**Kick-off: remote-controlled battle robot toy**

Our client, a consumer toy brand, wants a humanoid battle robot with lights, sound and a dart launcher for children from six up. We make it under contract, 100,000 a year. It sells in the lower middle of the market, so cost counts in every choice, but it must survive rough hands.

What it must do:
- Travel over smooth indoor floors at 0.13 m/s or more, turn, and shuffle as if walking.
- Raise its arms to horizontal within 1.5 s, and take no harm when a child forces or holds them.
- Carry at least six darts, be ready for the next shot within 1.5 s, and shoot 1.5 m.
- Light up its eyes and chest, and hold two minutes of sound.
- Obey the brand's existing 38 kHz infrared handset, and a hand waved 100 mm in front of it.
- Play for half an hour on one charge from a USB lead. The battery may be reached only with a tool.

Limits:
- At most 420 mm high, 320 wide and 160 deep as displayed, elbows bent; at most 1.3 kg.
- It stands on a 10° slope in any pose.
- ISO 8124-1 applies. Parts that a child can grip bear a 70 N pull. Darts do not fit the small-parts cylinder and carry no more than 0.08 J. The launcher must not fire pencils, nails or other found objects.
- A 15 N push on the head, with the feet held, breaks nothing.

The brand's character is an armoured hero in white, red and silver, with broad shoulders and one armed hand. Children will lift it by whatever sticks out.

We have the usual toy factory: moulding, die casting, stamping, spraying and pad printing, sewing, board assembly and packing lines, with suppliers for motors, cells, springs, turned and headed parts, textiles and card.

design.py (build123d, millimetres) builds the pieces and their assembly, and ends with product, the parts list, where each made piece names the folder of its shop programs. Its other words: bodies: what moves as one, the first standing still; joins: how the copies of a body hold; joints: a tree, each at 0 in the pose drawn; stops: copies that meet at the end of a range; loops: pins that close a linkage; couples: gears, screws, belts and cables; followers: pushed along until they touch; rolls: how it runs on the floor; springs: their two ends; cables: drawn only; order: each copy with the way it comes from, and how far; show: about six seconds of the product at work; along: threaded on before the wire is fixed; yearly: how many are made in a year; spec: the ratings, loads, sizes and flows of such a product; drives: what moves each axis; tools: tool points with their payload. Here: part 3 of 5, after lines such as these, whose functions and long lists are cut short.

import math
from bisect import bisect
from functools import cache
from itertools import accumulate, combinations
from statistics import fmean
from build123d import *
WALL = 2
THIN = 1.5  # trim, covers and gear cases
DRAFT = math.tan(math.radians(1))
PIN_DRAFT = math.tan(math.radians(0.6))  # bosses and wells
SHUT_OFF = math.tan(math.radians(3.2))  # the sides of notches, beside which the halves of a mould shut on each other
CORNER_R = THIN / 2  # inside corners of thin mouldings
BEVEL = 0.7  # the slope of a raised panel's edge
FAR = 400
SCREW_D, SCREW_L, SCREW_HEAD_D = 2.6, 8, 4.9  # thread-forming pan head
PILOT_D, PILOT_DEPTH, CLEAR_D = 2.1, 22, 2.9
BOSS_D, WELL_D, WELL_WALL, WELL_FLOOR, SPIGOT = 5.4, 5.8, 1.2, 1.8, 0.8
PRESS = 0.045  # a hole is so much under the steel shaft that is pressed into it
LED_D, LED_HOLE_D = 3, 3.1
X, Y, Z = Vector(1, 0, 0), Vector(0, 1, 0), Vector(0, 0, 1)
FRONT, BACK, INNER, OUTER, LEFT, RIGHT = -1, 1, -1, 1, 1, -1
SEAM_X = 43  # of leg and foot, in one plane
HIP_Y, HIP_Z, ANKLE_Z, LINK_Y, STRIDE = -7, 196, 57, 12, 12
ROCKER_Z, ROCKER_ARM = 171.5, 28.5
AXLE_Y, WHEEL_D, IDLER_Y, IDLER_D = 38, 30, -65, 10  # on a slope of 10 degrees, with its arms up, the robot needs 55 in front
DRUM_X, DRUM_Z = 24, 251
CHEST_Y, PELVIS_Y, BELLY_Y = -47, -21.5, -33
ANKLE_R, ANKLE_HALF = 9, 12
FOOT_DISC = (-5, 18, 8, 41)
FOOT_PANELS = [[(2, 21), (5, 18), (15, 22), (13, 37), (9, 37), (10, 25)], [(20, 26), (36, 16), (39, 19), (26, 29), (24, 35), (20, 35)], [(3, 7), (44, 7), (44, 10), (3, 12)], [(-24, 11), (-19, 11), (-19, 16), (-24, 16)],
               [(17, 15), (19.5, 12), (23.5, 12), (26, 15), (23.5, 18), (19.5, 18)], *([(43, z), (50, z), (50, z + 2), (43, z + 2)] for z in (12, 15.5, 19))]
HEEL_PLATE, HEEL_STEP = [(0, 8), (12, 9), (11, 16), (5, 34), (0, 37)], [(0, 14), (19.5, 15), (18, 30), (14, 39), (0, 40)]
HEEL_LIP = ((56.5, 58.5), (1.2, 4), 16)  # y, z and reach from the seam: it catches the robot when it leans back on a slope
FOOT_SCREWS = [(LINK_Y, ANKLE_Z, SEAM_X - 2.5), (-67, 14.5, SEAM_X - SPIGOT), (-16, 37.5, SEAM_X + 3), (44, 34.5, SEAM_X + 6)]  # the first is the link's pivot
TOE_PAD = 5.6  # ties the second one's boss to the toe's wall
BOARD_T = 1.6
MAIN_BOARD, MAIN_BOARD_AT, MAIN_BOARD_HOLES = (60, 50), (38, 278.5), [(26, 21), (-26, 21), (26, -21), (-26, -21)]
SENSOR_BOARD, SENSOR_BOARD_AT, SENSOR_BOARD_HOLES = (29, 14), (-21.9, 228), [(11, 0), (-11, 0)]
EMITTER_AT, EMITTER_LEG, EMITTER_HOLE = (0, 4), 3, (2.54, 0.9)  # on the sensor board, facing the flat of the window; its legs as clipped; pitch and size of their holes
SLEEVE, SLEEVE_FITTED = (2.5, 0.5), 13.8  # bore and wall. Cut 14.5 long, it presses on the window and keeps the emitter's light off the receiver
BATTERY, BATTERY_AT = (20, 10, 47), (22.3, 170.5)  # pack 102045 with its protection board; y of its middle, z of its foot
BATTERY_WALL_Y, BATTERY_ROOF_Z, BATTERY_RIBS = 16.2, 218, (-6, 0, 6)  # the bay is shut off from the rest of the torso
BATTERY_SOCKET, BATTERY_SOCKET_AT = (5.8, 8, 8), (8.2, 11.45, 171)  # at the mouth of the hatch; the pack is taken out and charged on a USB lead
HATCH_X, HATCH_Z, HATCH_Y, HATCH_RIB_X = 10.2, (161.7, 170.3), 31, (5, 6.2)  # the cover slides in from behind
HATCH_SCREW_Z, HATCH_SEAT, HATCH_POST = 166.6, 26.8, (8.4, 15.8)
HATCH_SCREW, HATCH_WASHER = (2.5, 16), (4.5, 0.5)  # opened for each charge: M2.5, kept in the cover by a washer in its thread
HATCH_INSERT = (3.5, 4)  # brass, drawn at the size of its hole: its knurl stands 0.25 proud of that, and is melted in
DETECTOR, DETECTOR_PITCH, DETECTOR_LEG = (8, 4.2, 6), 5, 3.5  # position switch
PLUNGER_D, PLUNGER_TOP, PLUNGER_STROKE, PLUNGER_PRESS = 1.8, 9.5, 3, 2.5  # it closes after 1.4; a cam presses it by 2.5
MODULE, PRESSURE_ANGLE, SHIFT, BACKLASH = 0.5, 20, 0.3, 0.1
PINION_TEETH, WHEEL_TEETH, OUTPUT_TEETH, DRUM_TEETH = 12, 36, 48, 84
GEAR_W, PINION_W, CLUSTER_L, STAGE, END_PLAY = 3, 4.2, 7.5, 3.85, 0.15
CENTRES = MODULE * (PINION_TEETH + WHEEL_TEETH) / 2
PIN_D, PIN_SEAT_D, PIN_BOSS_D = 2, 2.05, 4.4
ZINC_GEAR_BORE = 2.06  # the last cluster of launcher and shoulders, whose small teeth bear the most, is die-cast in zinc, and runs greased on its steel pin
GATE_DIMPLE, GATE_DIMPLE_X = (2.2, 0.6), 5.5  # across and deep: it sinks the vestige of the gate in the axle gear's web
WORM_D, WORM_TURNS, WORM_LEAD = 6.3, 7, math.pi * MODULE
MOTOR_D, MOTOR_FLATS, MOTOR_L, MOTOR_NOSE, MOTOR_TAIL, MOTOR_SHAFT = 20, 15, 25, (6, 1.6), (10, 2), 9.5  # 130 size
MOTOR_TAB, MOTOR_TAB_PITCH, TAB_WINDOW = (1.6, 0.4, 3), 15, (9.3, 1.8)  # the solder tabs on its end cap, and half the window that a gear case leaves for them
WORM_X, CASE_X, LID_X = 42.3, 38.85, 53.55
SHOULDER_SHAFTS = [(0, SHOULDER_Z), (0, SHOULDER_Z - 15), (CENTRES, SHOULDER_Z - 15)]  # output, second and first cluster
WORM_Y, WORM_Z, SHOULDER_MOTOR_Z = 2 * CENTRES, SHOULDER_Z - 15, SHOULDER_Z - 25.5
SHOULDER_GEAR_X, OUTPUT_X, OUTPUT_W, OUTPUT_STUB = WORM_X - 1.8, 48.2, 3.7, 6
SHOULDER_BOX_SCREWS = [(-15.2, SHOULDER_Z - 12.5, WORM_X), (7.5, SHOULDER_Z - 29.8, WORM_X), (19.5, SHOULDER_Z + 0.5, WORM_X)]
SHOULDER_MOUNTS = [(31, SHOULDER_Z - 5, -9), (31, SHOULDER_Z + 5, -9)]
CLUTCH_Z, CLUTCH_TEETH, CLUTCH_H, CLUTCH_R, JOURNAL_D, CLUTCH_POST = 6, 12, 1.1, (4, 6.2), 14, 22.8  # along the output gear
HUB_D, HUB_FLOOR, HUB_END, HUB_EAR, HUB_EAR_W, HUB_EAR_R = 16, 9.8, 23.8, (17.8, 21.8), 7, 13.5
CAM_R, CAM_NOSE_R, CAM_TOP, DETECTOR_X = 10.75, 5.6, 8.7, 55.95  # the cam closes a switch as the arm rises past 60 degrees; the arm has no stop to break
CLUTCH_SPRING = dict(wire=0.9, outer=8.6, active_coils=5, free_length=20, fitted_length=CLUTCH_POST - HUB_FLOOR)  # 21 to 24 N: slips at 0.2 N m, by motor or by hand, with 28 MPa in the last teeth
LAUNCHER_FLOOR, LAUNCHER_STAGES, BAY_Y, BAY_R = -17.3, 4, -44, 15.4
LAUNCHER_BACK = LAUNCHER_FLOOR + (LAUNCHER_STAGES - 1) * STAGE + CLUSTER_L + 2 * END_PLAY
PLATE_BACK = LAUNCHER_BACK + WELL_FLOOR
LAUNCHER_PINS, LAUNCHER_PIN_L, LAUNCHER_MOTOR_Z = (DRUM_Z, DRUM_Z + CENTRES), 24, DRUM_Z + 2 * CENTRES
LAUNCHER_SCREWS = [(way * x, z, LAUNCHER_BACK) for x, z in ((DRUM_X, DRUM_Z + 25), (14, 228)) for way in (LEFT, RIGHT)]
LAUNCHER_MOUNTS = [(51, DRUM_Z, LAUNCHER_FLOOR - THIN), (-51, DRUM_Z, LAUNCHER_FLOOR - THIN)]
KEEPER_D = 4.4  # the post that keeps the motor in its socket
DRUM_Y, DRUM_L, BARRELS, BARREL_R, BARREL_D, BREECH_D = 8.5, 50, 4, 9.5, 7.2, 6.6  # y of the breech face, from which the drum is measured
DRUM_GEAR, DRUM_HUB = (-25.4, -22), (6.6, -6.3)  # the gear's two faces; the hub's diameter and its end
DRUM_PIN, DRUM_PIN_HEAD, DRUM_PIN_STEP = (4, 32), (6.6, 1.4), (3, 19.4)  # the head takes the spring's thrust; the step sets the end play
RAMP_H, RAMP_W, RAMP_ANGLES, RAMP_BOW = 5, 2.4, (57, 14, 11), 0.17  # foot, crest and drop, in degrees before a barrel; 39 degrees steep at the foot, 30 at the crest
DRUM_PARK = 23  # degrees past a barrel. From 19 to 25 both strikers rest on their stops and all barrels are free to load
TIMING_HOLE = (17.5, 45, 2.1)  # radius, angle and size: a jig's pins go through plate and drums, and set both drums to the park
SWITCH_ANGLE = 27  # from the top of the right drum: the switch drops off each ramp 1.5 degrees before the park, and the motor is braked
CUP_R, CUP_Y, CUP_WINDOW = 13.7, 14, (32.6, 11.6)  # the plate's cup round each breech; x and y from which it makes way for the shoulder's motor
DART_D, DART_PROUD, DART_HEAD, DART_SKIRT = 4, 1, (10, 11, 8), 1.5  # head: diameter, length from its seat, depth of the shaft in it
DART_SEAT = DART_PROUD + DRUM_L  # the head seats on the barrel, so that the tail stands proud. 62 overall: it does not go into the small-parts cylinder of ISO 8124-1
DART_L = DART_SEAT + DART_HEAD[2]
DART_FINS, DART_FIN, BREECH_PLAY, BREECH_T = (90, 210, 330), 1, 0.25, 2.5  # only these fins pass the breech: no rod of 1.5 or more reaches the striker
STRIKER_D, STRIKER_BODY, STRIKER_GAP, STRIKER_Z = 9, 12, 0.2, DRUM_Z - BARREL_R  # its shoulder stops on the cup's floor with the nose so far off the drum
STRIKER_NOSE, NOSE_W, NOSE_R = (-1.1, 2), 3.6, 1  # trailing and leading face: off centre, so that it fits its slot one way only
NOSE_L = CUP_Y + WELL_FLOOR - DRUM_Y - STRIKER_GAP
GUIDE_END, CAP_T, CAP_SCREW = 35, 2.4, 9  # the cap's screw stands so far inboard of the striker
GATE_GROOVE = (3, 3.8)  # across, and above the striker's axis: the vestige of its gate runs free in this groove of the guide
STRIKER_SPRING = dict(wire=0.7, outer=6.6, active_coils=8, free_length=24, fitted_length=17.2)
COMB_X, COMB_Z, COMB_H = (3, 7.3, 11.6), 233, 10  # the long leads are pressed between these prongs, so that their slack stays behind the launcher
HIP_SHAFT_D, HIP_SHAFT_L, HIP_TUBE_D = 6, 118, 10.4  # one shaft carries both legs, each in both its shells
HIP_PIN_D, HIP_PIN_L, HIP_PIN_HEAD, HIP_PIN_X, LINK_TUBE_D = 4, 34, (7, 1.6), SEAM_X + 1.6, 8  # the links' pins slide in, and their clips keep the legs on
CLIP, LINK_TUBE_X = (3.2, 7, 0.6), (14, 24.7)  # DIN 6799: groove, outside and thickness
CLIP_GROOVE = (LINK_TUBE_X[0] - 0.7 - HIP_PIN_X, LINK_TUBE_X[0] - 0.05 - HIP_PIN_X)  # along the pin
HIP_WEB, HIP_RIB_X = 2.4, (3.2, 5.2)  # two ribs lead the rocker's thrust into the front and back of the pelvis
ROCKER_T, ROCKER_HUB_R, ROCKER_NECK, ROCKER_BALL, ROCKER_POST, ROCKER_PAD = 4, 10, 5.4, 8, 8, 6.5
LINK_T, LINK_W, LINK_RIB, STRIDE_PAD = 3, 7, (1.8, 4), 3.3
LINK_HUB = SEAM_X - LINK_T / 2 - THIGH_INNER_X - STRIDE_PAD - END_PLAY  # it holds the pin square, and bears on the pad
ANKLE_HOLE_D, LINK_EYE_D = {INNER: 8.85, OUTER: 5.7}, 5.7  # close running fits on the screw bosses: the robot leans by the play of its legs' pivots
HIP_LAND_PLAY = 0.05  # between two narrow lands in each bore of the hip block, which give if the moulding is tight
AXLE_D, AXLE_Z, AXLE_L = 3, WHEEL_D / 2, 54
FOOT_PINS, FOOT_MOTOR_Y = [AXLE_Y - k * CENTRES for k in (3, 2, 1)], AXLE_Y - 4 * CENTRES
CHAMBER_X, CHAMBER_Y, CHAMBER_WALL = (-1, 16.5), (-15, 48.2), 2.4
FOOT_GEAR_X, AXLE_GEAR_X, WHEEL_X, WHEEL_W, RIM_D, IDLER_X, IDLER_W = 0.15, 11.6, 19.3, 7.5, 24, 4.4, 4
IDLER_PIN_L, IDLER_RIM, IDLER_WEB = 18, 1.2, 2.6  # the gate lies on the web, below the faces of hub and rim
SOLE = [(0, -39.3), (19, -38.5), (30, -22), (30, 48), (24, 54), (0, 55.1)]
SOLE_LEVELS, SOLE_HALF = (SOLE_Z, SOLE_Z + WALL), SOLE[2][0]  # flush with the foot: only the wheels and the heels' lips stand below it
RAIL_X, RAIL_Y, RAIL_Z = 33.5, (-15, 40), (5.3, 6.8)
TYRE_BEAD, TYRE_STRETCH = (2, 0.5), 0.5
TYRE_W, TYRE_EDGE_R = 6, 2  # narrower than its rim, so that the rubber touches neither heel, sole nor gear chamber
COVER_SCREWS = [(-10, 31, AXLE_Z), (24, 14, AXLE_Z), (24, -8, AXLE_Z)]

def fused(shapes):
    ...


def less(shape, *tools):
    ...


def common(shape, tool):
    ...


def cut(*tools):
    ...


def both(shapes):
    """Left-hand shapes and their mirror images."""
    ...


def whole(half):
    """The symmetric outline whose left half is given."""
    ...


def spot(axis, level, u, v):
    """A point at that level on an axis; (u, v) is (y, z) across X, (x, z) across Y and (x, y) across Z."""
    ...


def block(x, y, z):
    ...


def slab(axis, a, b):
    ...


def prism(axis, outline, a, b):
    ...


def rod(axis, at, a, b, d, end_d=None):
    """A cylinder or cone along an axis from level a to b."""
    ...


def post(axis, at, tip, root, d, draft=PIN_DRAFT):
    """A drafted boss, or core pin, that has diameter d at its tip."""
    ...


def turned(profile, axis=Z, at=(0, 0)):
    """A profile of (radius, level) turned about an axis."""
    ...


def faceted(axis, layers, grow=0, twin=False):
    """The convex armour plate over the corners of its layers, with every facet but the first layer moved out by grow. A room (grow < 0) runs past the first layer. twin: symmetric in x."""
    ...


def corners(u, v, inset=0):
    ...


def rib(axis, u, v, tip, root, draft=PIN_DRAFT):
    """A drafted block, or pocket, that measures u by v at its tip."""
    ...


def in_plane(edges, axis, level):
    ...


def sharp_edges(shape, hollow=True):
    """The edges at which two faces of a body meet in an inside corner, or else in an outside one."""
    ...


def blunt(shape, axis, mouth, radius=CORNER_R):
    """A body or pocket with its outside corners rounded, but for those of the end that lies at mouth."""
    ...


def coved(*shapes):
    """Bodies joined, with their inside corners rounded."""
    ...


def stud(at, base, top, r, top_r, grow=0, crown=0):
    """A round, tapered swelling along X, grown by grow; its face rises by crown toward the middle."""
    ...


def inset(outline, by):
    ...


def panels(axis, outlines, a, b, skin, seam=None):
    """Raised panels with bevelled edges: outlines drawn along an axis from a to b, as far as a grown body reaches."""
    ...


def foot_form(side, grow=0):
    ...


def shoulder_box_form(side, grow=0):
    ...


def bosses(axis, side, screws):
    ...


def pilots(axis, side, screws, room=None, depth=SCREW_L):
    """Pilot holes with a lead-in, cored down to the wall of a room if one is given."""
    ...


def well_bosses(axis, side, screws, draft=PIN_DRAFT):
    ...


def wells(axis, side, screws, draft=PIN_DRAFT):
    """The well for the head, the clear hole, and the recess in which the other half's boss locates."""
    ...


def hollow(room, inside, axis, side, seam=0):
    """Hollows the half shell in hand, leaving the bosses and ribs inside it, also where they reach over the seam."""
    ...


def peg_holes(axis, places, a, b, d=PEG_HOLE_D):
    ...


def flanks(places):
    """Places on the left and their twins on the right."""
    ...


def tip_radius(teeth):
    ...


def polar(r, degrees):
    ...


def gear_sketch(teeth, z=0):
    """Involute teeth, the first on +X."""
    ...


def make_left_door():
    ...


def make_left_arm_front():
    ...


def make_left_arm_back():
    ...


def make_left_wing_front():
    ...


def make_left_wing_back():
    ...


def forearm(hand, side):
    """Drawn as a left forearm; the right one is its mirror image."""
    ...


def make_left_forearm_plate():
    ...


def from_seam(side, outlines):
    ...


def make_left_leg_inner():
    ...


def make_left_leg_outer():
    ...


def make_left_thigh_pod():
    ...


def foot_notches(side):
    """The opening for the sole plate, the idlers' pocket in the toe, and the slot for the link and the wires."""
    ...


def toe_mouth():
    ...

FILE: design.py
def foot(side):
    at = lambda dx: SEAM_X + side * dx
    y, z, r, reach = FOOT_DISC
    with BuildPart() as part:
        add(foot_form(side))
        add(panels(X, FOOT_PANELS, at(20), at(50), foot_form(side, 1.2)))
        add([stud((y, z), at(reach - 2), at(reach), 4.5, 3), panels(Y, from_seam(side, [HEEL_PLATE]), 45, 70, foot_form(side, 1.3), SEAM_X)])
        add(panels(Y, from_seam(side, [HEEL_STEP]), 45, 70, foot_form(side, 0.6), SEAM_X))
        add(rib(X, HEEL_LIP[0], HEEL_LIP[1], at(HEEL_LIP[2]), SEAM_X))
        shelves = [rib(X, span, (RAIL_Z[1] + 0.15, RAIL_Z[1] + 1.5), at(31), at(45)) for span in ((RAIL_Y[0] + 17, RAIL_Y[0] + 27), (RAIL_Y[1] - 10, RAIL_Y[1]))]
        toe_y, toe_z, _ = FOOT_SCREWS[1]
        toe_pad = rib(X, (toe_y - TOE_PAD, toe_y + TOE_PAD / 2), (toe_z - TOE_PAD / 2, toe_z + TOE_PAD / 2), SEAM_X, at(25))
        screwed = well_bosses(X, INNER, FOOT_SCREWS) if side == INNER else [*bosses(X, INNER, FOOT_SCREWS), toe_pad, post(X, (LINK_Y, ANKLE_Z), SEAM_X + LINK_T / 2 + 0.2, 70, 8)]
        idler_boss = post(X, (IDLER_Y, IDLER_D / 2), at(IDLER_X + 0.3), at(45), PIN_BOSS_D)
        cut(*(less(notch, idler_boss) for notch in foot_notches(side)))
        hollow(foot_form(side, -WALL), [*screwed, *shelves, idler_boss], X, side, SEAM_X)
        cut(*([*wells(X, INNER, FOOT_SCREWS), toe_mouth()] if side == INNER else pilots(X, INNER, FOOT_SCREWS, foot_form(side, -WALL))))
        cut(rod(X, (IDLER_Y, IDLER_D / 2), SEAM_X, at(IDLER_PIN_L / 2 + 0.2), PIN_SEAT_D), rod(X, (HIP_Y, ANKLE_Z), SEAM_X, at(ANKLE_HALF + 1), ANKLE_HOLE_D[side]))
    return part.part


@cache
def make_left_foot_inner():
    return foot(INNER)


@cache
def make_left_foot_outer():
    return foot(OUTER)


@cache
def make_leg_link():
    length = HIP_Z - ANKLE_Z
    with BuildPart() as part:
        with BuildSketch():
            with Locations((length / 2, 0)):
                Rectangle(length, LINK_W)
            Circle(5.2)
            Circle(LINK_EYE_D / 2, mode=Mode.SUBTRACT)
            with Locations((length, 0)):
                Circle(4.5)
        extrude(amount=LINK_T)
        add(post(Z, (length, 0), -LINK_HUB, 0, LINK_TUBE_D))
        with Locations((length, 0)):
            add(bore(HIP_PIN_D + 0.15, -LINK_HUB, LINK_T, 0.3, PIN_DRAFT, waist=LINK_T / 2), mode=Mode.SUBTRACT)
        width, height = LINK_RIB  # against buckling
        add(faceted(Z, [(LINK_T - 0.5, corners((16, length - 14), (-width / 2, width / 2))), (LINK_T + height, corners((30, length - 28), (0.1 - width / 2, width / 2 - 0.1)))]))
    return part.part


ROCKER_SCREW = [(0, HIP_Y, ROCKER_Z - ROCKER_T / 2 - 0.2)]


def hip_bores(hand):
    """One side's bores for the shaft and for the link's pin, each with a lead-in, and with a flat land above and below."""
    end = LINK_TUBE_X[1]
    one = lambda y, d, start: turned([(r, hand * x) for r, x in ((0, start), (d / 2, start), (d / 2, end - 0.8), (d / 2 + 0.7, end), (d / 2 + 0.7, end + 1), (0, end + 1))], X, (y, HIP_Z))
    lands = lambda d: [block((-hand, hand * (end - 1)), (-FAR, FAR), (HIP_Z + way * (d + HIP_LAND_PLAY) / 2, HIP_Z + way * d)) for way in (1, -1)]
    return [less(one(y, d + 0.15, start), *lands(d)) for y, d, start in ((HIP_Y, HIP_SHAFT_D, 0), (LINK_Y, HIP_PIN_D, LINK_TUBE_X[0] - 0.5))]


def insert_hole():
    r, face = HATCH_INSERT[0] / 2, HATCH_POST[1]
    return turned([(0, face + 1), (r, face + 1), (r, face - HATCH_INSERT[1] - 0.5), (1.4, face - HATCH_INSERT[1] - 0.5), (1.4, HATCH_POST[0] + 1.5), (0, HATCH_POST[0] + 1.5)], Y, (0, HATCH_SCREW_Z))


def hatch_post_core():
    return rib(Z, (-HIP_RIB_X[0] + 0.3, HIP_RIB_X[0] - 0.3), (HATCH_POST[0] + 1.7, HATCH_POST[1] - 0.9), ROCKER_Z + 0.8, HIP_Z + 2)


@cache
def make_hip_block():
    (inner, end), shoulder, floor = LINK_TUBE_X, ROCKER_Z + ROCKER_T / 2 + 0.15, HATCH_Z[0] + 1.7
    tube = lambda y, r, start: turned([(0, start), (0, end), (r - 0.3, end), (r, end - 0.3), (r, 21.9), (r + 1.4, 21.85), (r + 1.4, 20.2), (r, 20.1), (r, start)], X, (y, HIP_Z))

    def upright(x, y, low, high=HIP_Z + HIP_WEB / 2):
        """A wall that is drafted both ways from the parting."""
        wide = corners(x, y, -PIN_DRAFT * (HIP_Z - low))
        return faceted(Z, [(low, corners(x, y)), (HIP_Z, wide), (high, inset(wide, PIN_DRAFT * (high - HIP_Z)))])

    wall_x, (front, back) = BATTERY[0] / 2 + 1.8, HATCH_POST
    with BuildPart() as part:
        add(both([tube(HIP_Y, HIP_TUBE_D / 2, 0), tube(LINK_Y, LINK_TUBE_D / 2, inner), block((inner, 24), (HIP_Y, LINK_Y), (HIP_Z - HIP_WEB / 2, HIP_Z + HIP_WEB / 2))]))
        add(both([upright(HIP_RIB_X, (PELVIS_Y + WALL + 0.35, BATTERY_WALL_Y), shoulder)]))
        add([post(Z, (0, HIP_Y), shoulder, HIP_Z - 1, ROCKER_POST), rod(Z, (0, HIP_Y), ROCKER_SCREW[0][2], shoulder, ROCKER_POST - 0.1, ROCKER_POST)])
        add(upright((-wall_x, wall_x), (BATTERY_WALL_Y - 0.65, BATTERY_WALL_Y + 0.65), HATCH_Z[1] + 0.4, BATTERY_ROOF_Z + 1.3))  # the front wall of the battery's bay
        add(common(upright((-4.5, 4.5), (front, back + 0.5), floor), slab(Y, 0, back)))  # the post that the cover is screwed to
        add(upright((HIP_RIB_X[0] + 1, BATTERY_SOCKET_AT[0] + 1.3), (back - 3.6, back - 2.3), BATTERY_SOCKET_AT[2] + BATTERY_SOCKET[2]))  # it backs the socket
        tall = ShapeList(edge for edge in sharp_edges(part.part) if edge.geom_type == GeomType.LINE and edge.bounding_box().size.Z > 15)
        fillet(tall.filter_by_position(Axis.Y, 0, FAR).filter_by_position(Axis.X, -FAR, HIP_RIB_X[1]), CORNER_R)  # the socket lies in the corner that stays sharp
        cut(*hip_bores(LEFT), *hip_bores(RIGHT), *pilots(Z, -1, ROCKER_SCREW, depth=20), insert_hole(), hatch_post_core())
    return part.part


def shaft_profile(d, length, point):
    r, end = d / 2, length / 2
    return [(0, -end), (r - point, -end), (r, point - end), (r, end - point), (r - point, end), (0, end)]


def hip_shaft_profile():
    return shaft_profile(HIP_SHAFT_D, HIP_SHAFT_L, 0.6)


@cache
def make_hip_shaft():
    return revolved(hip_shaft_profile())


@cache
def make_rocker():
    neck_x = ROCKER_ARM - math.sqrt(ROCKER_BALL ** 2 - ROCKER_NECK ** 2) / 2
    with BuildPart() as part:
        with BuildSketch(Plane.XY.offset(-ROCKER_T / 2)):
            Circle(ROCKER_HUB_R)
            Polygon(*whole([(0, -ROCKER_HUB_R + 0.5), (2.8, -ROCKER_HUB_R + 0.45), (neck_x, -ROCKER_NECK / 2), (ROCKER_ARM, -ROCKER_NECK / 2),
                            (ROCKER_ARM, ROCKER_NECK / 2), (neck_x, ROCKER_NECK / 2), (2.8, ROCKER_HUB_R - 0.45), (0, ROCKER_HUB_R - 0.5)]), align=None)
        extrude(amount=ROCKER_T)
        with Locations((ROCKER_ARM, 0), (-ROCKER_ARM, 0)):
            Sphere(ROCKER_BALL / 2)
        cut(slab(Z, ROCKER_T / 2, FAR), slab(Z, -ROCKER_T / 2, -FAR), bore(ROCKER_POST + 0.25, -ROCKER_T / 2, ROCKER_T / 2))
    return part.part


# ======================================================================== Foot drive: the sole plate and its cover meet in the plane of the shafts
MOTOR_FACE_X = CHAMBER_X[0] - CHAMBER_WALL


def drive_walls(way, grow=0):
    """The gear chamber and the motor's cradle below (way -1) or above the shafts: outside, or with grow = -1 the two pockets."""
    (x0, x1), (y0, y1) = CHAMBER_X, CHAMBER_Y
    motor_x, motor_y = (MOTOR_FACE_X - MOTOR_L - 0.15, MOTOR_FACE_X + 0.05), (FOOT_MOTOR_Y - MOTOR_D / 2 - 0.1, FOOT_MOTOR_Y + MOTOR_D / 2 + 0.1)
    if grow:
        return [rib(Z, CHAMBER_X, CHAMBER_Y, SOLE_LEVELS[1] if way < 0 else AXLE_Z + 10.2, AXLE_Z - way), rib(Z, motor_x, motor_y, SOLE_LEVELS[1] if way < 0 else AXLE_Z + 7.55, AXLE_Z - way)]
    ends = lambda roof: (AXLE_Z, SOLE_LEVELS[1] - 0.5) if way < 0 else (AXLE_Z + roof + THIN, AXLE_Z)
    return [rib(Z, (x0 - CHAMBER_WALL, x1 + CHAMBER_WALL), (y0 - THIN, y1 + THIN), *ends(10.2)), rib(Z, (motor_x[0] - 1.3, x0 - 0.5), (motor_y[0] - THIN, motor_y[1] + THIN), *ends(7.55))]


def drive_rooms(way):
    """The two pockets with their corners rounded, but for those in which the ends of the motor seat."""
    chamber, cradle = drive_walls(way, -1)
    if way < 0:  # the motor lies on two saddles
        cradle = less(cradle, *(rib(Z, (x, x + THIN), (FOOT_MOTOR_Y - 12, FOOT_MOTOR_Y + 12), AXLE_Z - 7.55, 0) for x in (MOTOR_FACE_X - 7, MOTOR_FACE_X - 20))).solid()
    edges = in_plane(cradle.edges(), Z, SOLE_LEVELS[1]) if way < 0 else cradle.edges().filter_by(Axis.X).group_by(Axis.Z)[-1]
    return [blunt(less(chamber, *gear_ribs(way)), Z, AXLE_Z - way), cradle.fillet(CORNER_R, edges)]


def gear_ribs(way):
    """Ribs that carry the pins and keep each cluster in its place."""
    starts = [FOOT_GEAR_X + k * STAGE for k in range(3)]
    return [rib(Z, span, (y - 2.05, y + 2.05), AXLE_Z, AXLE_Z + way * 13) for y, x in zip(FOOT_PINS, starts) for span in ((CHAMBER_X[0] - 1, x - END_PLAY), (x + CLUSTER_L + END_PLAY, CHAMBER_X[1] + 1))]


def shaft_seats():
    middle = sum(CHAMBER_X) / 2
    return [*(rod(X, (y, AXLE_Z), middle - 10.15, middle + 10.15, PIN_SEAT_D) for y in FOOT_PINS), rod(X, (AXLE_Y, AXLE_Z), -20, 20, AXLE_D + 0.2),
            rod(X, (FOOT_MOTOR_Y, AXLE_Z), MOTOR_FACE_X - 1, CHAMBER_X[0] + 0.5, MOTOR_NOSE[0] + 0.1), rod(X, (FOOT_MOTOR_Y, AXLE_Z), MOTOR_FACE_X - MOTOR_L + 1, -31, MOTOR_TAIL[0] + 0.1),
            block((MOTOR_FACE_X - MOTOR_L + 1, -31), (FOOT_MOTOR_Y - TAB_WINDOW[0], FOOT_MOTOR_Y + TAB_WINDOW[0]), (AXLE_Z - TAB_WINDOW[1], AXLE_Z + TAB_WINDOW[1]))]  # the window for the motor's tabs


@cache
def make_sole_plate():
    x, root = SOLE_HALF, sum(SOLE_LEVELS) / 2
    with BuildPart() as part:
        add(prism(Z, inset(whole(SOLE), -2 * WALL), *SOLE_LEVELS))
        add([*drive_walls(-1), rib(Z, (-WHEEL_X + 1.2, -WHEEL_X + 3.2), (AXLE_Y - 3.5, AXLE_Y + 3.5), AXLE_Z, root), *(post(Z, at, z, root, BOSS_D) for *at, z in COVER_SCREWS)])
        fillet(sharp_edges(part.part), CORNER_R)
        add(prism(Z, whole(SOLE), 0, FAR), mode=Mode.INTERSECT)
        rail = prism(Y, [(x - THIN - 0.1, root), (x, root), (x + 0.05, RAIL_Z[0]), (RAIL_X, RAIL_Z[0]), (RAIL_X, RAIL_Z[1]), (x - THIN, RAIL_Z[1])], *RAIL_Y)
        add(both([coved(rail, block((x - 2 * THIN, x - THIN), RAIL_Y, (root, SOLE_LEVELS[1])))]))
        cut(*drive_rooms(-1))
        cut(*shaft_seats(), *pilots(Z, 1, COVER_SCREWS, depth=10.3))
        cut(*both([block((WHEEL_X - 0.2, WHEEL_X + WHEEL_W + 0.7), (AXLE_Y - 11.6, AXLE_Y + 11.6), (0, SOLE_LEVELS[1] + 1))]))
    return part.part


@cache
def make_drive_cover():
    flanges = [prism(Z, outline, AXLE_Z, AXLE_Z + WELL_FLOOR) for outline in ([(-2, 26), (-13, 26.5), (-WHEEL_X + 1.2, 34), (-WHEEL_X + 1.2, 42), (-2, 44)], [(17, -14), (27.5, -11), (27.5, 17), (17, 20)])]
    with BuildPart() as part:
        add(coved(*(blunt(wall, Z, AXLE_Z, THIN) for wall in drive_walls(1)), *flanges))
        add(rib(Z, (-WHEEL_X + 1.3, -2), (AXLE_Y - 2.8, AXLE_Y + 2.8), AXLE_Z + 3.3, AXLE_Z + 1))  # the axle's outer bearing
        cut(*drive_rooms(1))
        cut(*shaft_seats(), *peg_holes(Z, [s[:2] for s in COVER_SCREWS], AXLE_Z - 1, AXLE_Z + 3, CLEAR_D))
    return part.part


def bore(d, z0, z1, lead=0.25, draft=0, waist=None):
    """A bore along Z with a lead-in at each end, and with draft from its middle, or from the level of a waist."""
    waist = (z0 + z1) / 2 if waist is None else waist
    r0, r1 = (d / 2 + draft * abs(z - waist) for z in (z0, z1))
    return turned([(0, z0), (r0 + lead, z0), (r0, z0 + lead), *[(d / 2, waist)] * bool(draft), (r1, z1 - lead), (r1 + lead, z1), (0, z1)])


@cache
def make_pinion():
    with BuildPart() as part:
        extrude(gear_sketch(PINION_TEETH), amount=PINION_W)
        cut(bore(PIN_D - PRESS, 0, PINION_W))
    return part.part


@cache
def make_cluster_gear(bore_d=PIN_D + 0.1, draft=0):
    hub = CLUSTER_L - PINION_W - GEAR_W
    with BuildPart() as part:
        Cylinder(2.1, hub, align=(Align.CENTER, Align.CENTER, Align.MIN))
        extrude(gear_sketch(WHEEL_TEETH, hub), amount=GEAR_W)
        extrude(gear_sketch(PINION_TEETH, hub + GEAR_W), amount=PINION_W, taper=math.degrees(math.atan(draft)))
        cut(bore(bore_d, 0, CLUSTER_L, 0.2, draft))
    return part.part


@cache
def make_zinc_cluster_gear():
    return make_cluster_gear(ZINC_GEAR_BORE, PIN_DRAFT)


@cache
def make_axle_gear():
    length = CHAMBER_X[1] - AXLE_GEAR_X - END_PLAY
    with BuildPart() as part:
        extrude(gear_sketch(WHEEL_TEETH), amount=GEAR_W)
        Cylinder(3.4, length, align=(Align.CENTER, Align.CENTER, Align.MIN))
        cut(bore(AXLE_D - PRESS, 0, length), post(Z, (GATE_DIMPLE_X, 0), GATE_DIMPLE[1], -1, GATE_DIMPLE[0], BEVEL))
    return part.part


def spoked_profile(bore_d, hub_d, rim_d, width, rim, hub_from=0, web=1.6):
    """Half the section of a wheel whose hub and rim are joined by a web in the middle."""
    a, b, lean = width / 2 - web / 2, width / 2 + web / 2, 0.1
    return [(bore_d / 2, hub_from), (hub_d / 2, hub_from), (hub_d / 2 + lean * 2, a), (rim_d / 2 - rim - lean, a), (rim_d / 2 - rim, 0), (rim_d / 2 - 0.5, 0), (rim_d / 2 - lean, 0.4), (rim_d / 2, width / 2), (rim_d / 2 - lean, width - 0.4), (rim_d / 2 - 0.5, width),
            (rim_d / 2 - rim, width), (rim_d / 2 - rim - lean, b), (hub_d / 2 + lean, b), (hub_d / 2, width), (bore_d / 2, width)]


def tyre_bead(rim_d):
    """The ring on the rim that keeps the tyre in its place."""
    (width, height), r, z = TYRE_BEAD, rim_d / 2, WHEEL_W / 2
    return turned([(r - 0.8, z - width / 2 - 0.8), (r + height, z - width / 2 + height), (r + height, z + width / 2 - height), (r - 0.8, z + width / 2 + 0.8)])


@cache
def make_wheel():
    with BuildPart() as part:
        with BuildSketch(Plane.XZ):
            Polygon(*spoked_profile(AXLE_D - PRESS, 6.6, RIM_D, WHEEL_W, 1.6), align=None)
        revolve(axis=Axis.Z)
        add(tyre_bead(RIM_D))
        cut(bore(AXLE_D - PRESS, 0, WHEEL_W))
    return part.part


@cache
def make_tyre():
    with BuildPart() as part:
        with Locations((0, 0, WHEEL_W / 2)):
            Cylinder(WHEEL_D / 2, TYRE_W)
        fillet(part.edges().filter_by(GeomType.CIRCLE), TYRE_EDGE_R)
        cut(bore(RIM_D - TYRE_STRETCH, (WHEEL_W - TYRE_W) / 2, (WHEEL_W + TYRE_W) / 2, 0.4), tyre_bead(RIM_D - TYRE_STRETCH))
    return part.part


@cache
def make_idler():
    with BuildPart() as part:
        with BuildSketch(Plane.XZ):
            Polygon(*spoked_profile(PIN_D + 0.2, PIN_BOSS_D, IDLER_D, IDLER_W, IDLER_RIM, IDLER_W - IDLER_X + 0.1, IDLER_WEB), align=None)
        revolve(axis=Axis.Z)
    return part.part


def axle_profile():
    return shaft_profile(AXLE_D, AXLE_L, 0.3)


@cache
def make_axle():
    return revolved(axle_profile())


def pin_profile(d, length, head, step=None, point=0.7):
    """A headed pin with a pointed tip. step: the diameter to which it is reduced, and how far from the head."""
    r, (head_d, head_h), tip = d / 2, head, (step[0] if step else d) / 2
    shoulder = [(tip, -step[1] - 0.15), (tip + 0.15, -step[1]), (r, -step[1])] if step else []
    return [(0, -length), (tip - 0.55 * point, -length), (tip, point - length), *shoulder, (r, -0.15), (r + 0.15, 0), (head_d / 2 - 0.2, 0), (head_d / 2, 0.2), (head_d / 2, head_h - 0.3), (head_d / 2 - 0.3, head_h), (0, head_h)]


def hip_pin_profile():
    return pin_profile(HIP_PIN_D, HIP_PIN_L, HIP_PIN_HEAD, point=1.5)


@cache
def make_hip_pin():
    with BuildPart() as part:
        add(revolved(hip_pin_profile()))
        cut(turned(corners((CLIP[0] / 2, HIP_PIN_D), CLIP_GROOVE)))
    return part.part


# ======================================================================== Shoulder drive
def shoulder_motor_seats(side):
    """The seats of the motor's tail and nose, the window for its tabs, and that between the motor and the first cluster."""
    tabs = rib(X, (WORM_Y - TAB_WINDOW[0], WORM_Y + TAB_WINDOW[0]), (SHOULDER_MOTOR_Z - MOTOR_L - 3, SHOULDER_MOTOR_Z - MOTOR_L + 1), WORM_X + side * TAB_WINDOW[1], WORM_X - side)
    window = rib(X, (WORM_Y - 9.7, WORM_Y - 7.3), (SHOULDER_MOTOR_Z - 1, SHOULDER_MOTOR_Z + 3), WORM_X + (5.8 if side == OUTER else -1.9), WORM_X - side)
    return [rod(Z, (WORM_X, WORM_Y), SHOULDER_MOTOR_Z - MOTOR_L - 3, SHOULDER_MOTOR_Z - MOTOR_L + 1, MOTOR_TAIL[0] + 0.1), rod(Z, (WORM_X, WORM_Y), SHOULDER_MOTOR_Z, SHOULDER_MOTOR_Z + 2, MOTOR_NOSE[0] + 0.1), tabs, window]


def shoulder_box(side):
    wall_x, pins = LID_X if side == OUTER else CASE_X, SHOULDER_SHAFTS[1:]
    middle = (CASE_X + LID_X) / 2
    starts = (SHOULDER_GEAR_X + STAGE, SHOULDER_GEAR_X)
    with BuildPart() as part:
        add(shoulder_box_form(side))
        for y, z, _ in SHOULDER_BOX_SCREWS:  # lugs for the screws
            lug = lambda r: [(y + u, z + v) for u, v in (polar(r, a) for a in range(15, 360, 30))] + [(CENTRES / 2 + dy, WORM_Z) for dy in (-9, 9)]
            add(faceted(X, [(WORM_X, lug(3.4)), (WORM_X + side * WELL_FLOOR, lug(3.25))]))
        add([post(X, at, wall_x + side * 2, wall_x - side * 0.5, PIN_BOSS_D) for at in pins])
        if side == INNER:
            add([post(X, at, level - SCREW_L, level, BOSS_D) for *at, level in SHOULDER_BOX_SCREWS])
            (x, z0, y), z1 = SHOULDER_MOUNTS[0], SHOULDER_MOUNTS[1][1]
            add(rib(X, (y, y + WELL_FLOOR), (z0 - 3.6, z1 + 3.6), x - 3, CASE_X + 0.5))  # the lug that is screwed to the chest
            cut(*mount_holes())
            inside = [post(X, pins[0], starts[0] - END_PLAY, 30, PIN_BOSS_D), post(X, SHOULDER_SHAFTS[0], OUTPUT_X - END_PLAY, 30, 8)]
        else:
            inside = [post(X, pins[1], starts[1] + CLUSTER_L + END_PLAY, 60, PIN_BOSS_D)]
        nose_wall = rib(X, (WORM_Y - 5.5, WORM_Y + 5.5), (SHOULDER_MOTOR_Z + 0.3, SHOULDER_MOTOR_Z + 1.5), WORM_X, WORM_X + side * 5.5)
        hollow(shoulder_box_form(side, -THIN), [*inside, nose_wall], X, side, WORM_X)
        cut(*shoulder_motor_seats(side), *(post(X, at, middle + side * 8.15, middle, PIN_D + 0.01) for at in pins))
        if side == INNER:
            cut(*pilots(X, OUTER, SHOULDER_BOX_SCREWS, depth=7), post(X, SHOULDER_SHAFTS[0], CASE_X + THIN, OUTPUT_X, 5.15))
        else:
            cut(*peg_holes(X, [s[:2] for s in SHOULDER_BOX_SCREWS], WORM_X - 1, WORM_X + 3, CLEAR_D), rod(X, SHOULDER_SHAFTS[0], OUTPUT_X, 60, JOURNAL_D + 0.2))
    return part.part


def mount_holes():
    return [rod(Y, at, y - 0.5, y + WELL_FLOOR + 0.5, CLEAR_D) for *at, y in SHOULDER_MOUNTS]


@cache
def make_left_gear_case():
    return shoulder_box(INNER)


@cache
def make_left_gear_lid():
    return shoulder_box(OUTER)


def worm_section():
    """The section square to the axis of a one-start worm, its crest on +X."""
    flank = math.tan(math.radians(PRESSURE_ANGLE))
    tip, root = WORM_D / 2 + MODULE, WORM_D / 2 - 1.25 * MODULE
    angle = lambda r: 360 / WORM_LEAD * ((WORM_LEAD - BACKLASH) / 4 + (WORM_D / 2 - r) * flank)
    spiral = lambda way: Edge.make_spline([Vector(*polar(r, way * angle(r))) for r in (tip + (root - tip) * k / 6 for k in range(7))])
    arc = lambda r, middle: Edge.make_three_point_arc(*(Vector(*polar(r, a)) for a in (-angle(r), middle, angle(r))))
    return Face(Wire.combine([arc(tip, 0), spiral(1), arc(root, 180), spiral(-1)])[0])


def worm_bore():
    return turned([(0, -1), (PIN_D / 2 + 0.2, -1), (PIN_D / 2 + 0.2, 0), ((PIN_D - PRESS) / 2, 0.3), ((PIN_D - PRESS) / 2, WORM_TURNS * WORM_LEAD + 1), (0, WORM_TURNS * WORM_LEAD + 1)])


@cache
def make_worm():
    turn = Solid.extrude_linear_with_rotation(worm_section(), (0, 0, 0), (0, 0, WORM_LEAD), 360)
    with BuildPart() as part:
        add([turn.moved(Pos(0, 0, k * WORM_LEAD)) for k in range(WORM_TURNS)])
        for end, way in ((0, 1), (WORM_TURNS * WORM_LEAD, -1)):  # the thread runs out in a chamfer
            cut(turned([(2, end - way * 0.3), (4.2, end - way * 0.3), (4.2, end + way * 1.9)]))
        cut(worm_bore())
    return part.part


def clutch_teeth():
    """Radial teeth with flanks of about 45 degrees."""
    tooth = lambda r: [(way * r * math.tan(math.radians(150 / CLUTCH_TEETH)), CLUTCH_Z - 0.01) for way in (1, -1)] + [(way * r * 0.03, CLUTCH_Z + CLUTCH_H * r / CLUTCH_R[1]) for way in (1, -1)]
    one = faceted(X, [(r, tooth(r)) for r in CLUTCH_R])
    return [one.rotate(Axis.Z, 360 * k / CLUTCH_TEETH) for k in range(CLUTCH_TEETH)]


@cache
def make_output_gear():
    with BuildPart() as part:
        extrude(gear_sketch(OUTPUT_TEETH), amount=OUTPUT_W)
        add([rod(Z, (0, 0), OUTPUT_W, CLUTCH_Z, JOURNAL_D), post(Z, (0, 0), CLUTCH_POST, CLUTCH_Z, BOSS_D - 0.2), turned([(0, -OUTPUT_STUB), (2.2, -OUTPUT_STUB), (2.5, 0.4 - OUTPUT_STUB), (2.5, 0), (0, 0)]), *clutch_teeth()])
        cut(turned([(3.5, 0), (5.4, 0), (5.3, 4), (3.6, 4)]), post(Z, (0, 0), CLUTCH_POST - 11, -OUTPUT_STUB, 2), *pilots(Z, 1, [(0, 0, CLUTCH_POST)], depth=9))
    return part.part

def under_ears(reach):
    """The flats under the two ears of the hub, by which they leave the mould."""
    half, depth = HUB_EAR_W / 2, HUB_EAR[0] - CLUTCH_Z + 1
    layer = lambda way, d: (HUB_EAR[0] - d, corners((-half - SHUT_OFF * d, half + SHUT_OFF * d), (way * (reach - PIN_DRAFT * d), way * 40)))
    return [faceted(Z, [layer(way, depth), layer(way, 0)]) for way in (1, -1)]


@cache
def make_shoulder_hub():
    r, throw = HUB_D / 2, CAM_R - CAM_NOSE_R
    flank = math.degrees(math.acos((r - 0.1 - CAM_NOSE_R) / throw))
    foot, (x, y) = polar(r - 0.1, flank), polar(CAM_NOSE_R, flank)
    with BuildPart() as part:
        with BuildSketch(Plane.XY.offset(CLUTCH_Z)):  # the cam
            with BuildLine():
                ThreePointArc((throw + x, -y), (CAM_R, 0), (throw + x, y))
                Polyline((throw + x, y), foot, (foot[0], -foot[1]), (throw + x, -y))
            make_face()
        extrude(amount=CAM_TOP - CLUTCH_Z, dir=Z)
        add(turned([(BOSS_D / 2 + 0.25, CLUTCH_Z), (r, CLUTCH_Z), (r - 0.18, HUB_END - 0.4), (r - 0.6, HUB_END), (5.6, HUB_END), (5.3, HUB_FLOOR), (BOSS_D / 2 + 0.2, HUB_FLOOR)]))
        cut(*under_ears(r - 1))
        with PolarLocations(0, 2, 90):  # ears that key it into the arm
            add(rib(Z, (r - 1.5, HUB_EAR_R), (-HUB_EAR_W / 2 + 0.04, HUB_EAR_W / 2 - 0.04), *reversed(HUB_EAR)))
        cut(*clutch_teeth())
    return part.part


def coil(spring, length):
    with BuildPart() as part:
        Cylinder(spring["outer"] / 2, length, align=(Align.CENTER, Align.CENTER, Align.MIN))
        Cylinder(spring["outer"] / 2 - spring["wire"], length, align=(Align.CENTER, Align.CENTER, Align.MIN), mode=Mode.SUBTRACT)
    return part.part


@cache
def make_clutch_spring():
    return coil(CLUTCH_SPRING, CLUTCH_SPRING["fitted_length"])


# ======================================================================== Launcher
def launcher_outline(grow, tip, root):
    """The room of the drums and the gears between them, grown by grow, drafted from tip to root."""
    r = tip_radius(DRUM_TEETH) + 0.5 + grow
    return [post(Y, (hand * DRUM_X, DRUM_Z), tip, root, 2 * r) for hand in (LEFT, RIGHT)] + [rib(Y, (-10 - grow, 10 + grow), (DRUM_Z - 20.5 - grow, LAUNCHER_MOTOR_Z + 8.5 + grow), tip, root)]


def launcher_form(grow, root):
    """The same from the case's floor, with its corners rounded."""
    return fused([blunt(shape, Y, root, CORNER_R + grow) for shape in launcher_outline(grow, LAUNCHER_FLOOR - grow, root)])


@cache
def make_launcher_case():
    front = LAUNCHER_FLOOR - THIN
    with BuildPart() as part:
        add([launcher_form(THIN, LAUNCHER_BACK), *both([post(Y, (DRUM_X, DRUM_Z), BAY_Y, front, 2 * BAY_R + 2.8)]), *(post(Y, (0, z), front - 2, front, PIN_BOSS_D) for z in LAUNCHER_PINS)])
        fillet(in_plane(sharp_edges(part.part), Y, front), CORNER_R)
        add([post(Y, at, front, level, BOSS_D) for *at, level in LAUNCHER_SCREWS])
        add(both([prism(Y, [(42, DRUM_Z - 7), (54.2, DRUM_Z - 3), (54.2, DRUM_Z + 3), (42, DRUM_Z + 7)], front, front + WELL_FLOOR)]))
        hollow(launcher_form(0, LAUNCHER_BACK + 1), [post(Y, (0, LAUNCHER_PINS[1]), LAUNCHER_FLOOR + STAGE, front, PIN_BOSS_D)], Y, FRONT, LAUNCHER_BACK)
        cut(*both([post(Y, (DRUM_X, DRUM_Z), front, BAY_Y - 1, 2 * BAY_R - 0.5), rod(Y, (DRUM_X, DRUM_Z), front - 1, LAUNCHER_BACK, 28)]))
        cut(*pilots(Y, BACK, LAUNCHER_SCREWS, depth=18), *peg_holes(Y, [s[:2] for s in LAUNCHER_MOUNTS], -25, -10, CLEAR_D), *peg_holes(Y, [(0, z) for z in LAUNCHER_PINS], front - 0.9, 0, PIN_SEAT_D))
    return part.part


def motor_sketch(grow=0):
    with BuildSketch() as sketch:
        Circle(MOTOR_D / 2 + grow)
        Rectangle(2 * MOTOR_D, MOTOR_FLATS + 2 * grow, mode=Mode.INTERSECT)
    return sketch.sketch


CAP_SCREWS = flanks([(DRUM_X - CAP_SCREW, STRIKER_Z, GUIDE_END)])
DRUM_BOSS_Y = DRUM_Y + DRUM_GEAR[0] - 0.1 + DRUM_PIN_STEP[1]
drum_switch_at = Plane((-DRUM_X, DRUM_Y + RAMP_H - PLUNGER_PRESS + PLUNGER_TOP, DRUM_Z), x_dir=X.rotate(Axis.Y, SWITCH_ANGLE), z_dir=-Y).location * Pos(0, BARREL_R)


def drum_cups(grow=0):
    return both([blunt(post(Y, (DRUM_X, DRUM_Z), CUP_Y + grow * WELL_FLOOR / THIN, LAUNCHER_BACK, 2 * (CUP_R + grow), DRAFT), Y, LAUNCHER_BACK, CORNER_R + grow / 2)])


def cup_windows():
    x, y = CUP_WINDOW
    return both([rib(Y, (x, x + 10), (DRUM_Z - CUP_R - 2, DRUM_Z + CUP_R + 2), y, CUP_Y + WELL_FLOOR + 2)])


def drum_switch_seat(grow, back):
    """A block round the drum's position switch that reaches so far behind it."""
    x, y = (size / 2 + grow for size in DETECTOR[:2])
    return rib(Z, (-x, x), (-y, y), -back, DETECTOR[2] + 0.5).moved(drum_switch_at)


@cache
def make_launcher_plate():
    socket = Plane((0, PLATE_BACK, LAUNCHER_MOTOR_Z), x_dir=X, z_dir=Y)
    striker, drum, floor = (DRUM_X, STRIKER_Z), (DRUM_X, DRUM_Z), CUP_Y + WELL_FLOOR
    groove, (timing_x, timing_z) = (DRUM_X, STRIKER_Z + GATE_GROOVE[1]), polar(*TIMING_HOLE[:2])
    with BuildPart() as part:
        add([*launcher_outline(THIN + 0.15, PLATE_BACK, LAUNCHER_BACK), *(rod(Y, at, level, PLATE_BACK, 6.4) for *at, level in LAUNCHER_SCREWS), *drum_cups(THIN)])
        add(rib(Y, (-MOTOR_D / 2 - 3, MOTOR_D / 2 + 3), (DRUM_Z, LAUNCHER_MOTOR_Z + MOTOR_FLATS / 2 + 3), PLATE_BACK, LAUNCHER_BACK))
        extrude(socket * motor_sketch(1.6), amount=11, taper=1)
        fillet(in_plane(sharp_edges(part.part), Y, PLATE_BACK), CORNER_R)
        add([*both([post(Y, striker, GUIDE_END, PLATE_BACK, STRIKER_D + 3.2), rib(Y, (DRUM_X - CAP_SCREW, DRUM_X), (STRIKER_Z - 1.7, STRIKER_Z + 1.7), GUIDE_END, floor)]),
             *both([post(Y, groove, GUIDE_END, floor - 1, GATE_GROOVE[0] + 2.4)]), *(post(Y, at, level, PLATE_BACK, BOSS_D) for *at, level in CAP_SCREWS), drum_switch_seat(1.3, 1.3)])
        cut(*drum_cups(), *cup_windows(), drum_switch_seat(0.05, 0), drum_switch_seat(-0.8, 2))
        add(both([coved(post(Y, drum, DRUM_BOSS_Y, CUP_Y, 8), rod(Y, drum, CUP_Y, CUP_Y + 0.5, 11))]))
        add([post(Y, (0, LAUNCHER_PINS[0]), LAUNCHER_BACK - STAGE, PLATE_BACK, PIN_BOSS_D), *(post(Y, (0, z), PLATE_BACK + 1.8, PLATE_BACK, PIN_BOSS_D) for z in LAUNCHER_PINS)])
        add(both([rib(Y, (x - 0.6, x + 0.6), (COMB_Z - 1.5, COMB_Z + 1.5), PLATE_BACK + COMB_H, PLATE_BACK) for x in COMB_X]))
        seat = Solid.extrude_taper((socket * motor_sketch(-0.05)).face(), Y * 12, -0.55)  # grips the motor's can
        cut(seat.fillet(CORNER_R, in_plane(seat.edges(), Y, PLATE_BACK)))
        cut(*both([post(Y, striker, floor, GUIDE_END + 1, STRIKER_D + 0.25), post(Y, groove, floor, GUIDE_END + 1, GATE_GROOVE[0]), rod(Y, (DRUM_X + timing_x, DRUM_Z - timing_z), 0, PLATE_BACK + 1, TIMING_HOLE[2]),
                   bore(DRUM_PIN_STEP[0] - 1.5 * PRESS, 0, floor - DRUM_BOSS_Y, 0.2, PIN_DRAFT).moved(Plane(spot(Y, floor, *drum), z_dir=-Y).location)]))
        slot = lambda x: corners((x + STRIKER_NOSE[0], x + STRIKER_NOSE[1]), (STRIKER_Z - NOSE_W / 2, STRIKER_Z + NOSE_W / 2), -0.2)
        cut(*(prism(Y, slot(hand * DRUM_X), CUP_Y - 1, floor + 1) for hand in (LEFT, RIGHT)), *pilots(Y, BACK, CAP_SCREWS, depth=18))  # round each slot, the floor is the striker's stop
        cut(rod(Y, (0, LAUNCHER_MOTOR_Z), 0, PLATE_BACK + 1, MOTOR_NOSE[0] + 0.1), *peg_holes(Y, [s[:2] for s in LAUNCHER_SCREWS], 0, PLATE_BACK + 1, CLEAR_D),
            *(post(Y, (0, z), PLATE_BACK + 0.6, -10, PIN_D + 0.01) for z in LAUNCHER_PINS))
    return part.part


def ring_wall(width, tip, root):
    """A drafted wall along the circle of the barrels."""
    half, more = width / 2, PIN_DRAFT * abs(root - tip)
    return turned([(BARREL_R - half, tip), (BARREL_R + half, tip), (BARREL_R + half + more, root), (BARREL_R - half - more, root)])


def ramp():
    """A helical ramp that flattens as the spring stiffens, and ends in a sheer drop just short of a barrel."""
    foot, crest, drop = RAMP_ANGLES
    across = lambda angle, h: Wire.make_polygon([(*polar(r, angle), z) for r, z in corners((BARREL_R - RAMP_W, BARREL_R + RAMP_W), (-1, h))])
    climb = Solid.make_loft([across(foot + (crest - foot) * t, RAMP_H * (t + RAMP_BOW * t * (1 - t))) for t in (0, 0.25, 0.5, 0.75, 1)])
    land = Solid.make_loft([across(angle, RAMP_H) for angle in (crest, drop - 2)], ruled=True)
    return less(fused([climb, land]), slab(Y, 0, -FAR).rotate(Axis.X, -0.6).rotate(Axis.Z, drop))


def fins(thick, z0, z1, thick_end=None):
    """The three fins of a dart, or their slots."""
    one = faceted(Z, [(z, corners((0, DART_D), (-t / 2, t / 2))) for z, t in ((z0, thick), (z1, thick_end or thick))])
    return [one.rotate(Axis.Z, angle) for angle in DART_FINS]


def barrel_bore():
    """Round up to the breech, where tapered slots turn the dart's fins into their place."""
    d, slot = DART_D + BREECH_PLAY, DART_FIN + BREECH_PLAY
    slots = common(fused([*fins(slot, -1, 0), *fins(2 * slot, -BREECH_T, -1, slot)]), rod(Z, (0, 0), -BREECH_T, 0, d)).rotate(Axis.Z, 180)
    return fused([post(Z, (0, 0), -BREECH_T, -DRUM_L - 1, d), slots]).moved(Pos(BARREL_R, 0, 0))


@cache
def make_drum():
    (front, back), (hub_d, hub_end), (timing_r, timing_angle, timing_d) = DRUM_GEAR, DRUM_HUB, TIMING_HOLE
    each = [360 * k / BARRELS for k in range(BARRELS)]
    with BuildPart() as part:
        extrude(gear_sketch(DRUM_TEETH, front), amount=back - front)
        add([post(Z, (0, 0), hub_end, back, hub_d), ring_wall(THIN, DART_SKIRT + 1 - DRUM_L, front)])
        add(common(ring_wall(RAMP_W, RAMP_H + 0.1, back), fused([slab(Z, 0, -FAR), *(ramp().rotate(Axis.Z, angle) for angle in each)])))
        with PolarLocations(BARREL_R, BARRELS):
            add([post(Z, (0, 0), -DRUM_L, front, BARREL_D), post(Z, (0, 0), 0, back, BREECH_D)])
        add(post(Z, polar(BARREL_R, 180 / BARRELS), -DRUM_L, front, 3))  # the gate's pad
        cut(*(barrel_bore().rotate(Axis.Z, angle) for angle in each), bore(DRUM_PIN[0] + 0.1, front, hub_end, 0.2, PIN_DRAFT))
        cut(*peg_holes(Z, [polar(timing_r, timing_angle - DRUM_PARK + angle) for angle in each], front, back, timing_d))
    return part.part


def drum_pin_profile():
    return pin_profile(*DRUM_PIN, DRUM_PIN_HEAD, DRUM_PIN_STEP)


@cache
def make_drum_pin():
    return revolved(drum_pin_profile())


@cache
def make_striker():
    r, end, seat = STRIKER_D / 2, NOSE_L + STRIKER_BODY, NOSE_L + WALL
    with BuildPart() as part:
        add(rib(Z, STRIKER_NOSE, (-NOSE_W / 2, NOSE_W / 2), 0, NOSE_L))
        fillet(part.faces().sort_by(Axis.Z)[0].edges().sort_by(Axis.X)[-1], NOSE_R)  # this edge rides up the ramp; the other drops off it at once
        with BuildSketch(Plane.XZ):
            Polygon((0, NOSE_L), (r - 0.3, NOSE_L), (r, NOSE_L + 0.4), (r - 0.11, end), (r - 0.95, end), (r - 1.05, seat), (0, seat), align=None)
        revolve(axis=Axis.Z)
    return part.part


@cache
def make_striker_spring():
    return coil(STRIKER_SPRING, STRIKER_SPRING["fitted_length"])


@cache
def make_striker_cap():
    r = STRIKER_D / 2
    with BuildPart() as part:
        with BuildSketch():
            Circle(r + 1.6)
            with Locations((CAP_SCREW / 2, 0)):
                SlotCenterToCenter(CAP_SCREW, 7)
            with Locations((CAP_SCREW, 0)):
                Circle(CLEAR_D / 2, mode=Mode.SUBTRACT)
        extrude(amount=CAP_T)
        add(turned([(r - 1, 0), (r + 0.22, 0), (r + 0.22, -0.8), (r, -1.2), (r - 0.85, -1.2)]))  # it enters the guide, and centres the spring
    return part.part


@cache
def make_dart_shaft():
    r = DART_D / 2
    with BuildPart() as part:
        with BuildSketch(Plane.XZ):
            Polygon((0, 0), (r - 0.6, 0), (r, 0.6), (r, DART_L - 0.4), (r - 0.4, DART_L), (0, DART_L), align=None)
        revolve(axis=Axis.Z)
        cut(less(slab(Z, -1, DART_SEAT - 2), *fins(DART_FIN, -2, DART_SEAT)))
        cut(turned(corners((1.3, DART_D), (DART_L - 4.5, DART_L - 2.5))))  # the groove that locks the tip
    return part.part


def dart_insert():
    return make_dart_shaft().moved(Pos(0, 0, -DART_SEAT))


@cache
def make_dart_tip():
    (d, length, _), grip = DART_HEAD, BARREL_D / 2 - 0.2
    r, roof = d / 2, length - 4.5
    with BuildPart() as part:
        with BuildSketch(Plane.XZ):
            with BuildLine():
                Polyline((0.7, length), (0, length), (0, 0), (3.05, 0), (3.1, roof), (r - 1.15, roof), (r - 0.95, -DART_SKIRT), (r, -DART_SKIRT), (r - 0.3, length - 4))
                RadiusArc((r - 0.3, length - 4), (0.7, length), -4.1)
            make_face()
        revolve(axis=Axis.Z)
        with PolarLocations(0, 4, 45):  # soft ribs that hold it on the barrel
            add(prism(Y, [(grip + 0.3, -DART_SKIRT), (grip, 0.4 - DART_SKIRT), (grip, 0), (2.7, 0), (2.7, roof + 0.2), (r - 0.8, roof + 0.2), (r - 0.8, -DART_SKIRT)], -0.4, 0.4))
        cut(dart_insert())
    return part.part


# ======================================================================== Boards
KEEPER_HOLE = (0, LAUNCHER_MOTOR_Z - MAIN_BOARD_AT[1], KEEPER_D + 1)


def bare_board(size, holes, windows=()):
    with BuildPart() as part:
        with BuildSketch():
            RectangleRounded(*size, 1.5)
            with Locations(*holes):
                Circle(1.35, mode=Mode.SUBTRACT)
            for *at, d in windows:
                with Locations(tuple(at)):
                    Circle(d / 2, mode=Mode.SUBTRACT)
        extrude(amount=BOARD_T)
    return part.part


@cache
def make_main_board():
    return bare_board(MAIN_BOARD, MAIN_BOARD_HOLES, [KEEPER_HOLE])


@cache
def make_sensor_board():
    (x, y), (pitch, d) = EMITTER_AT, EMITTER_HOLE
    return bare_board(SENSOR_BOARD, SENSOR_BOARD_HOLES, [(x + way * pitch / 2, y, d) for way in (1, -1)])


# ======================================================================== Pieces for the robot's right side
def mirrored(left):
    with BuildPart() as part:
        mirror(left, about=Plane.YZ)
    return part.part


def make_right_door():
    return mirrored(make_left_door())


def make_right_arm_front():
    return mirrored(make_left_arm_front())


def make_right_arm_back():
    return mirrored(make_left_arm_back())


def make_right_wing_front():
    return mirrored(make_left_wing_front())


def make_right_wing_back():
    return mirrored(make_left_wing_back())


def make_right_forearm_plate():
    return mirrored(make_left_forearm_plate())


def make_right_leg_inner():
    return mirrored(make_left_leg_inner())


def make_right_leg_outer():
    return mirrored(make_left_leg_outer())


def make_right_thigh_pod():
    return mirrored(make_left_thigh_pod())


def make_right_foot_inner():
    return mirrored(make_left_foot_inner())


def make_right_foot_outer():
    return mirrored(make_left_foot_outer())


def make_right_gear_case():
    return mirrored(make_left_gear_case())


def make_right_gear_lid():
    return mirrored(make_left_gear_lid())


def make_right_forearm_inner():
    return mirrored(forearm(RIGHT, INNER))


def make_right_forearm_outer():
    return mirrored(forearm(RIGHT, OUTER))


# ======================================================================== Bought parts
def revolved(profile):
    with BuildPart() as part:
        with BuildSketch(Plane.XZ):
            Polygon(*profile, align=None)
        revolve(axis=Axis.Z)
    return part.part


def make_screw():
    r, head = SCREW_D / 2, SCREW_HEAD_D / 2
    with BuildPart() as part:
        add(revolved([(0, -SCREW_L), (0.25, -SCREW_L), (r, -5.92), (r, 0), (head, 0), (head, 1.25), (1.65, 2.16), (0, 2.16)]))
        with Locations((0, 0, 2.16)):  # cross recess
            Box(2.4, 0.6, 2, mode=Mode.SUBTRACT)
            Box(0.6, 2.4, 2, mode=Mode.SUBTRACT)
    return part.part


def make_hatch_screw():
    d, length = HATCH_SCREW
    with BuildPart() as part:
        add(revolved([(0, -length), (d / 2 - 0.3, -length), (d / 2, 0.3 - length), (d / 2, 0), (d, 0), (d, 0.94), (1.45, 2.1), (0, 2.1)]))
        with Locations((0, 0, 2.1)):  # cross recess
            Box(2.4, 0.6, 2, mode=Mode.SUBTRACT)
            Box(0.6, 2.4, 2, mode=Mode.SUBTRACT)
    return part.part


def make_retaining_washer():
    return revolved(corners((HATCH_SCREW[0] / 2, HATCH_WASHER[0] / 2), (0, HATCH_WASHER[1])))


def make_insert():
    return revolved(corners((HATCH_SCREW[0] / 2, HATCH_INSERT[0] / 2), (-HATCH_INSERT[1], 0)))


def make_washer(bore_d, outside, thick):
    return revolved(corners((bore_d / 2, outside / 2), (0, thick)))


def make_clip():
    groove, outside, thick = CLIP
    with BuildPart() as part:
        with BuildSketch():
            Circle(outside / 2)
            Circle(groove / 2, mode=Mode.SUBTRACT)
            Rectangle(outside, 0.85 * groove, align=(Align.MIN, Align.CENTER), mode=Mode.SUBTRACT)
        extrude(amount=thick)
    return part.part


def make_dowel(d, length):
    return revolved([(0, 0), (0.4 * d, 0), (d / 2, 0.1 * d), (d / 2, length - 0.1 * d), (0.4 * d, length), (0, length)])


def make_o_ring(bore_d, cord):
    with BuildPart() as part:
        Torus((bore_d + cord) / 2, cord / 2)
    return part.part


def make_led(leg=4):
    with BuildPart() as part:
        add(revolved([(0, 0), (1.9, 0), (1.9, 1), (LED_D / 2, 1), (LED_D / 2, 3.66), (0, 3.66)]))
        with Locations((0, 0, 3.66)):
            Sphere(LED_D / 2)
        with Locations((1.25, 0, -leg / 2), (-1.25, 0, -leg / 2)):
            Box(0.5, 0.5, leg)
    return part.part


def make_emitter_sleeve():
    """As fitted: stretched over the emitter's body and flange, down to the board."""
    bore_d, wall = SLEEVE
    inside = [(1.85, 0), (1.85, 1.05), (1.45, 1.8), (1.45, 4.2), (bore_d / 2, 5.2), (bore_d / 2, SLEEVE_FITTED)]
    return revolved([*inside, *((r + wall, z) for r, z in reversed(inside))])
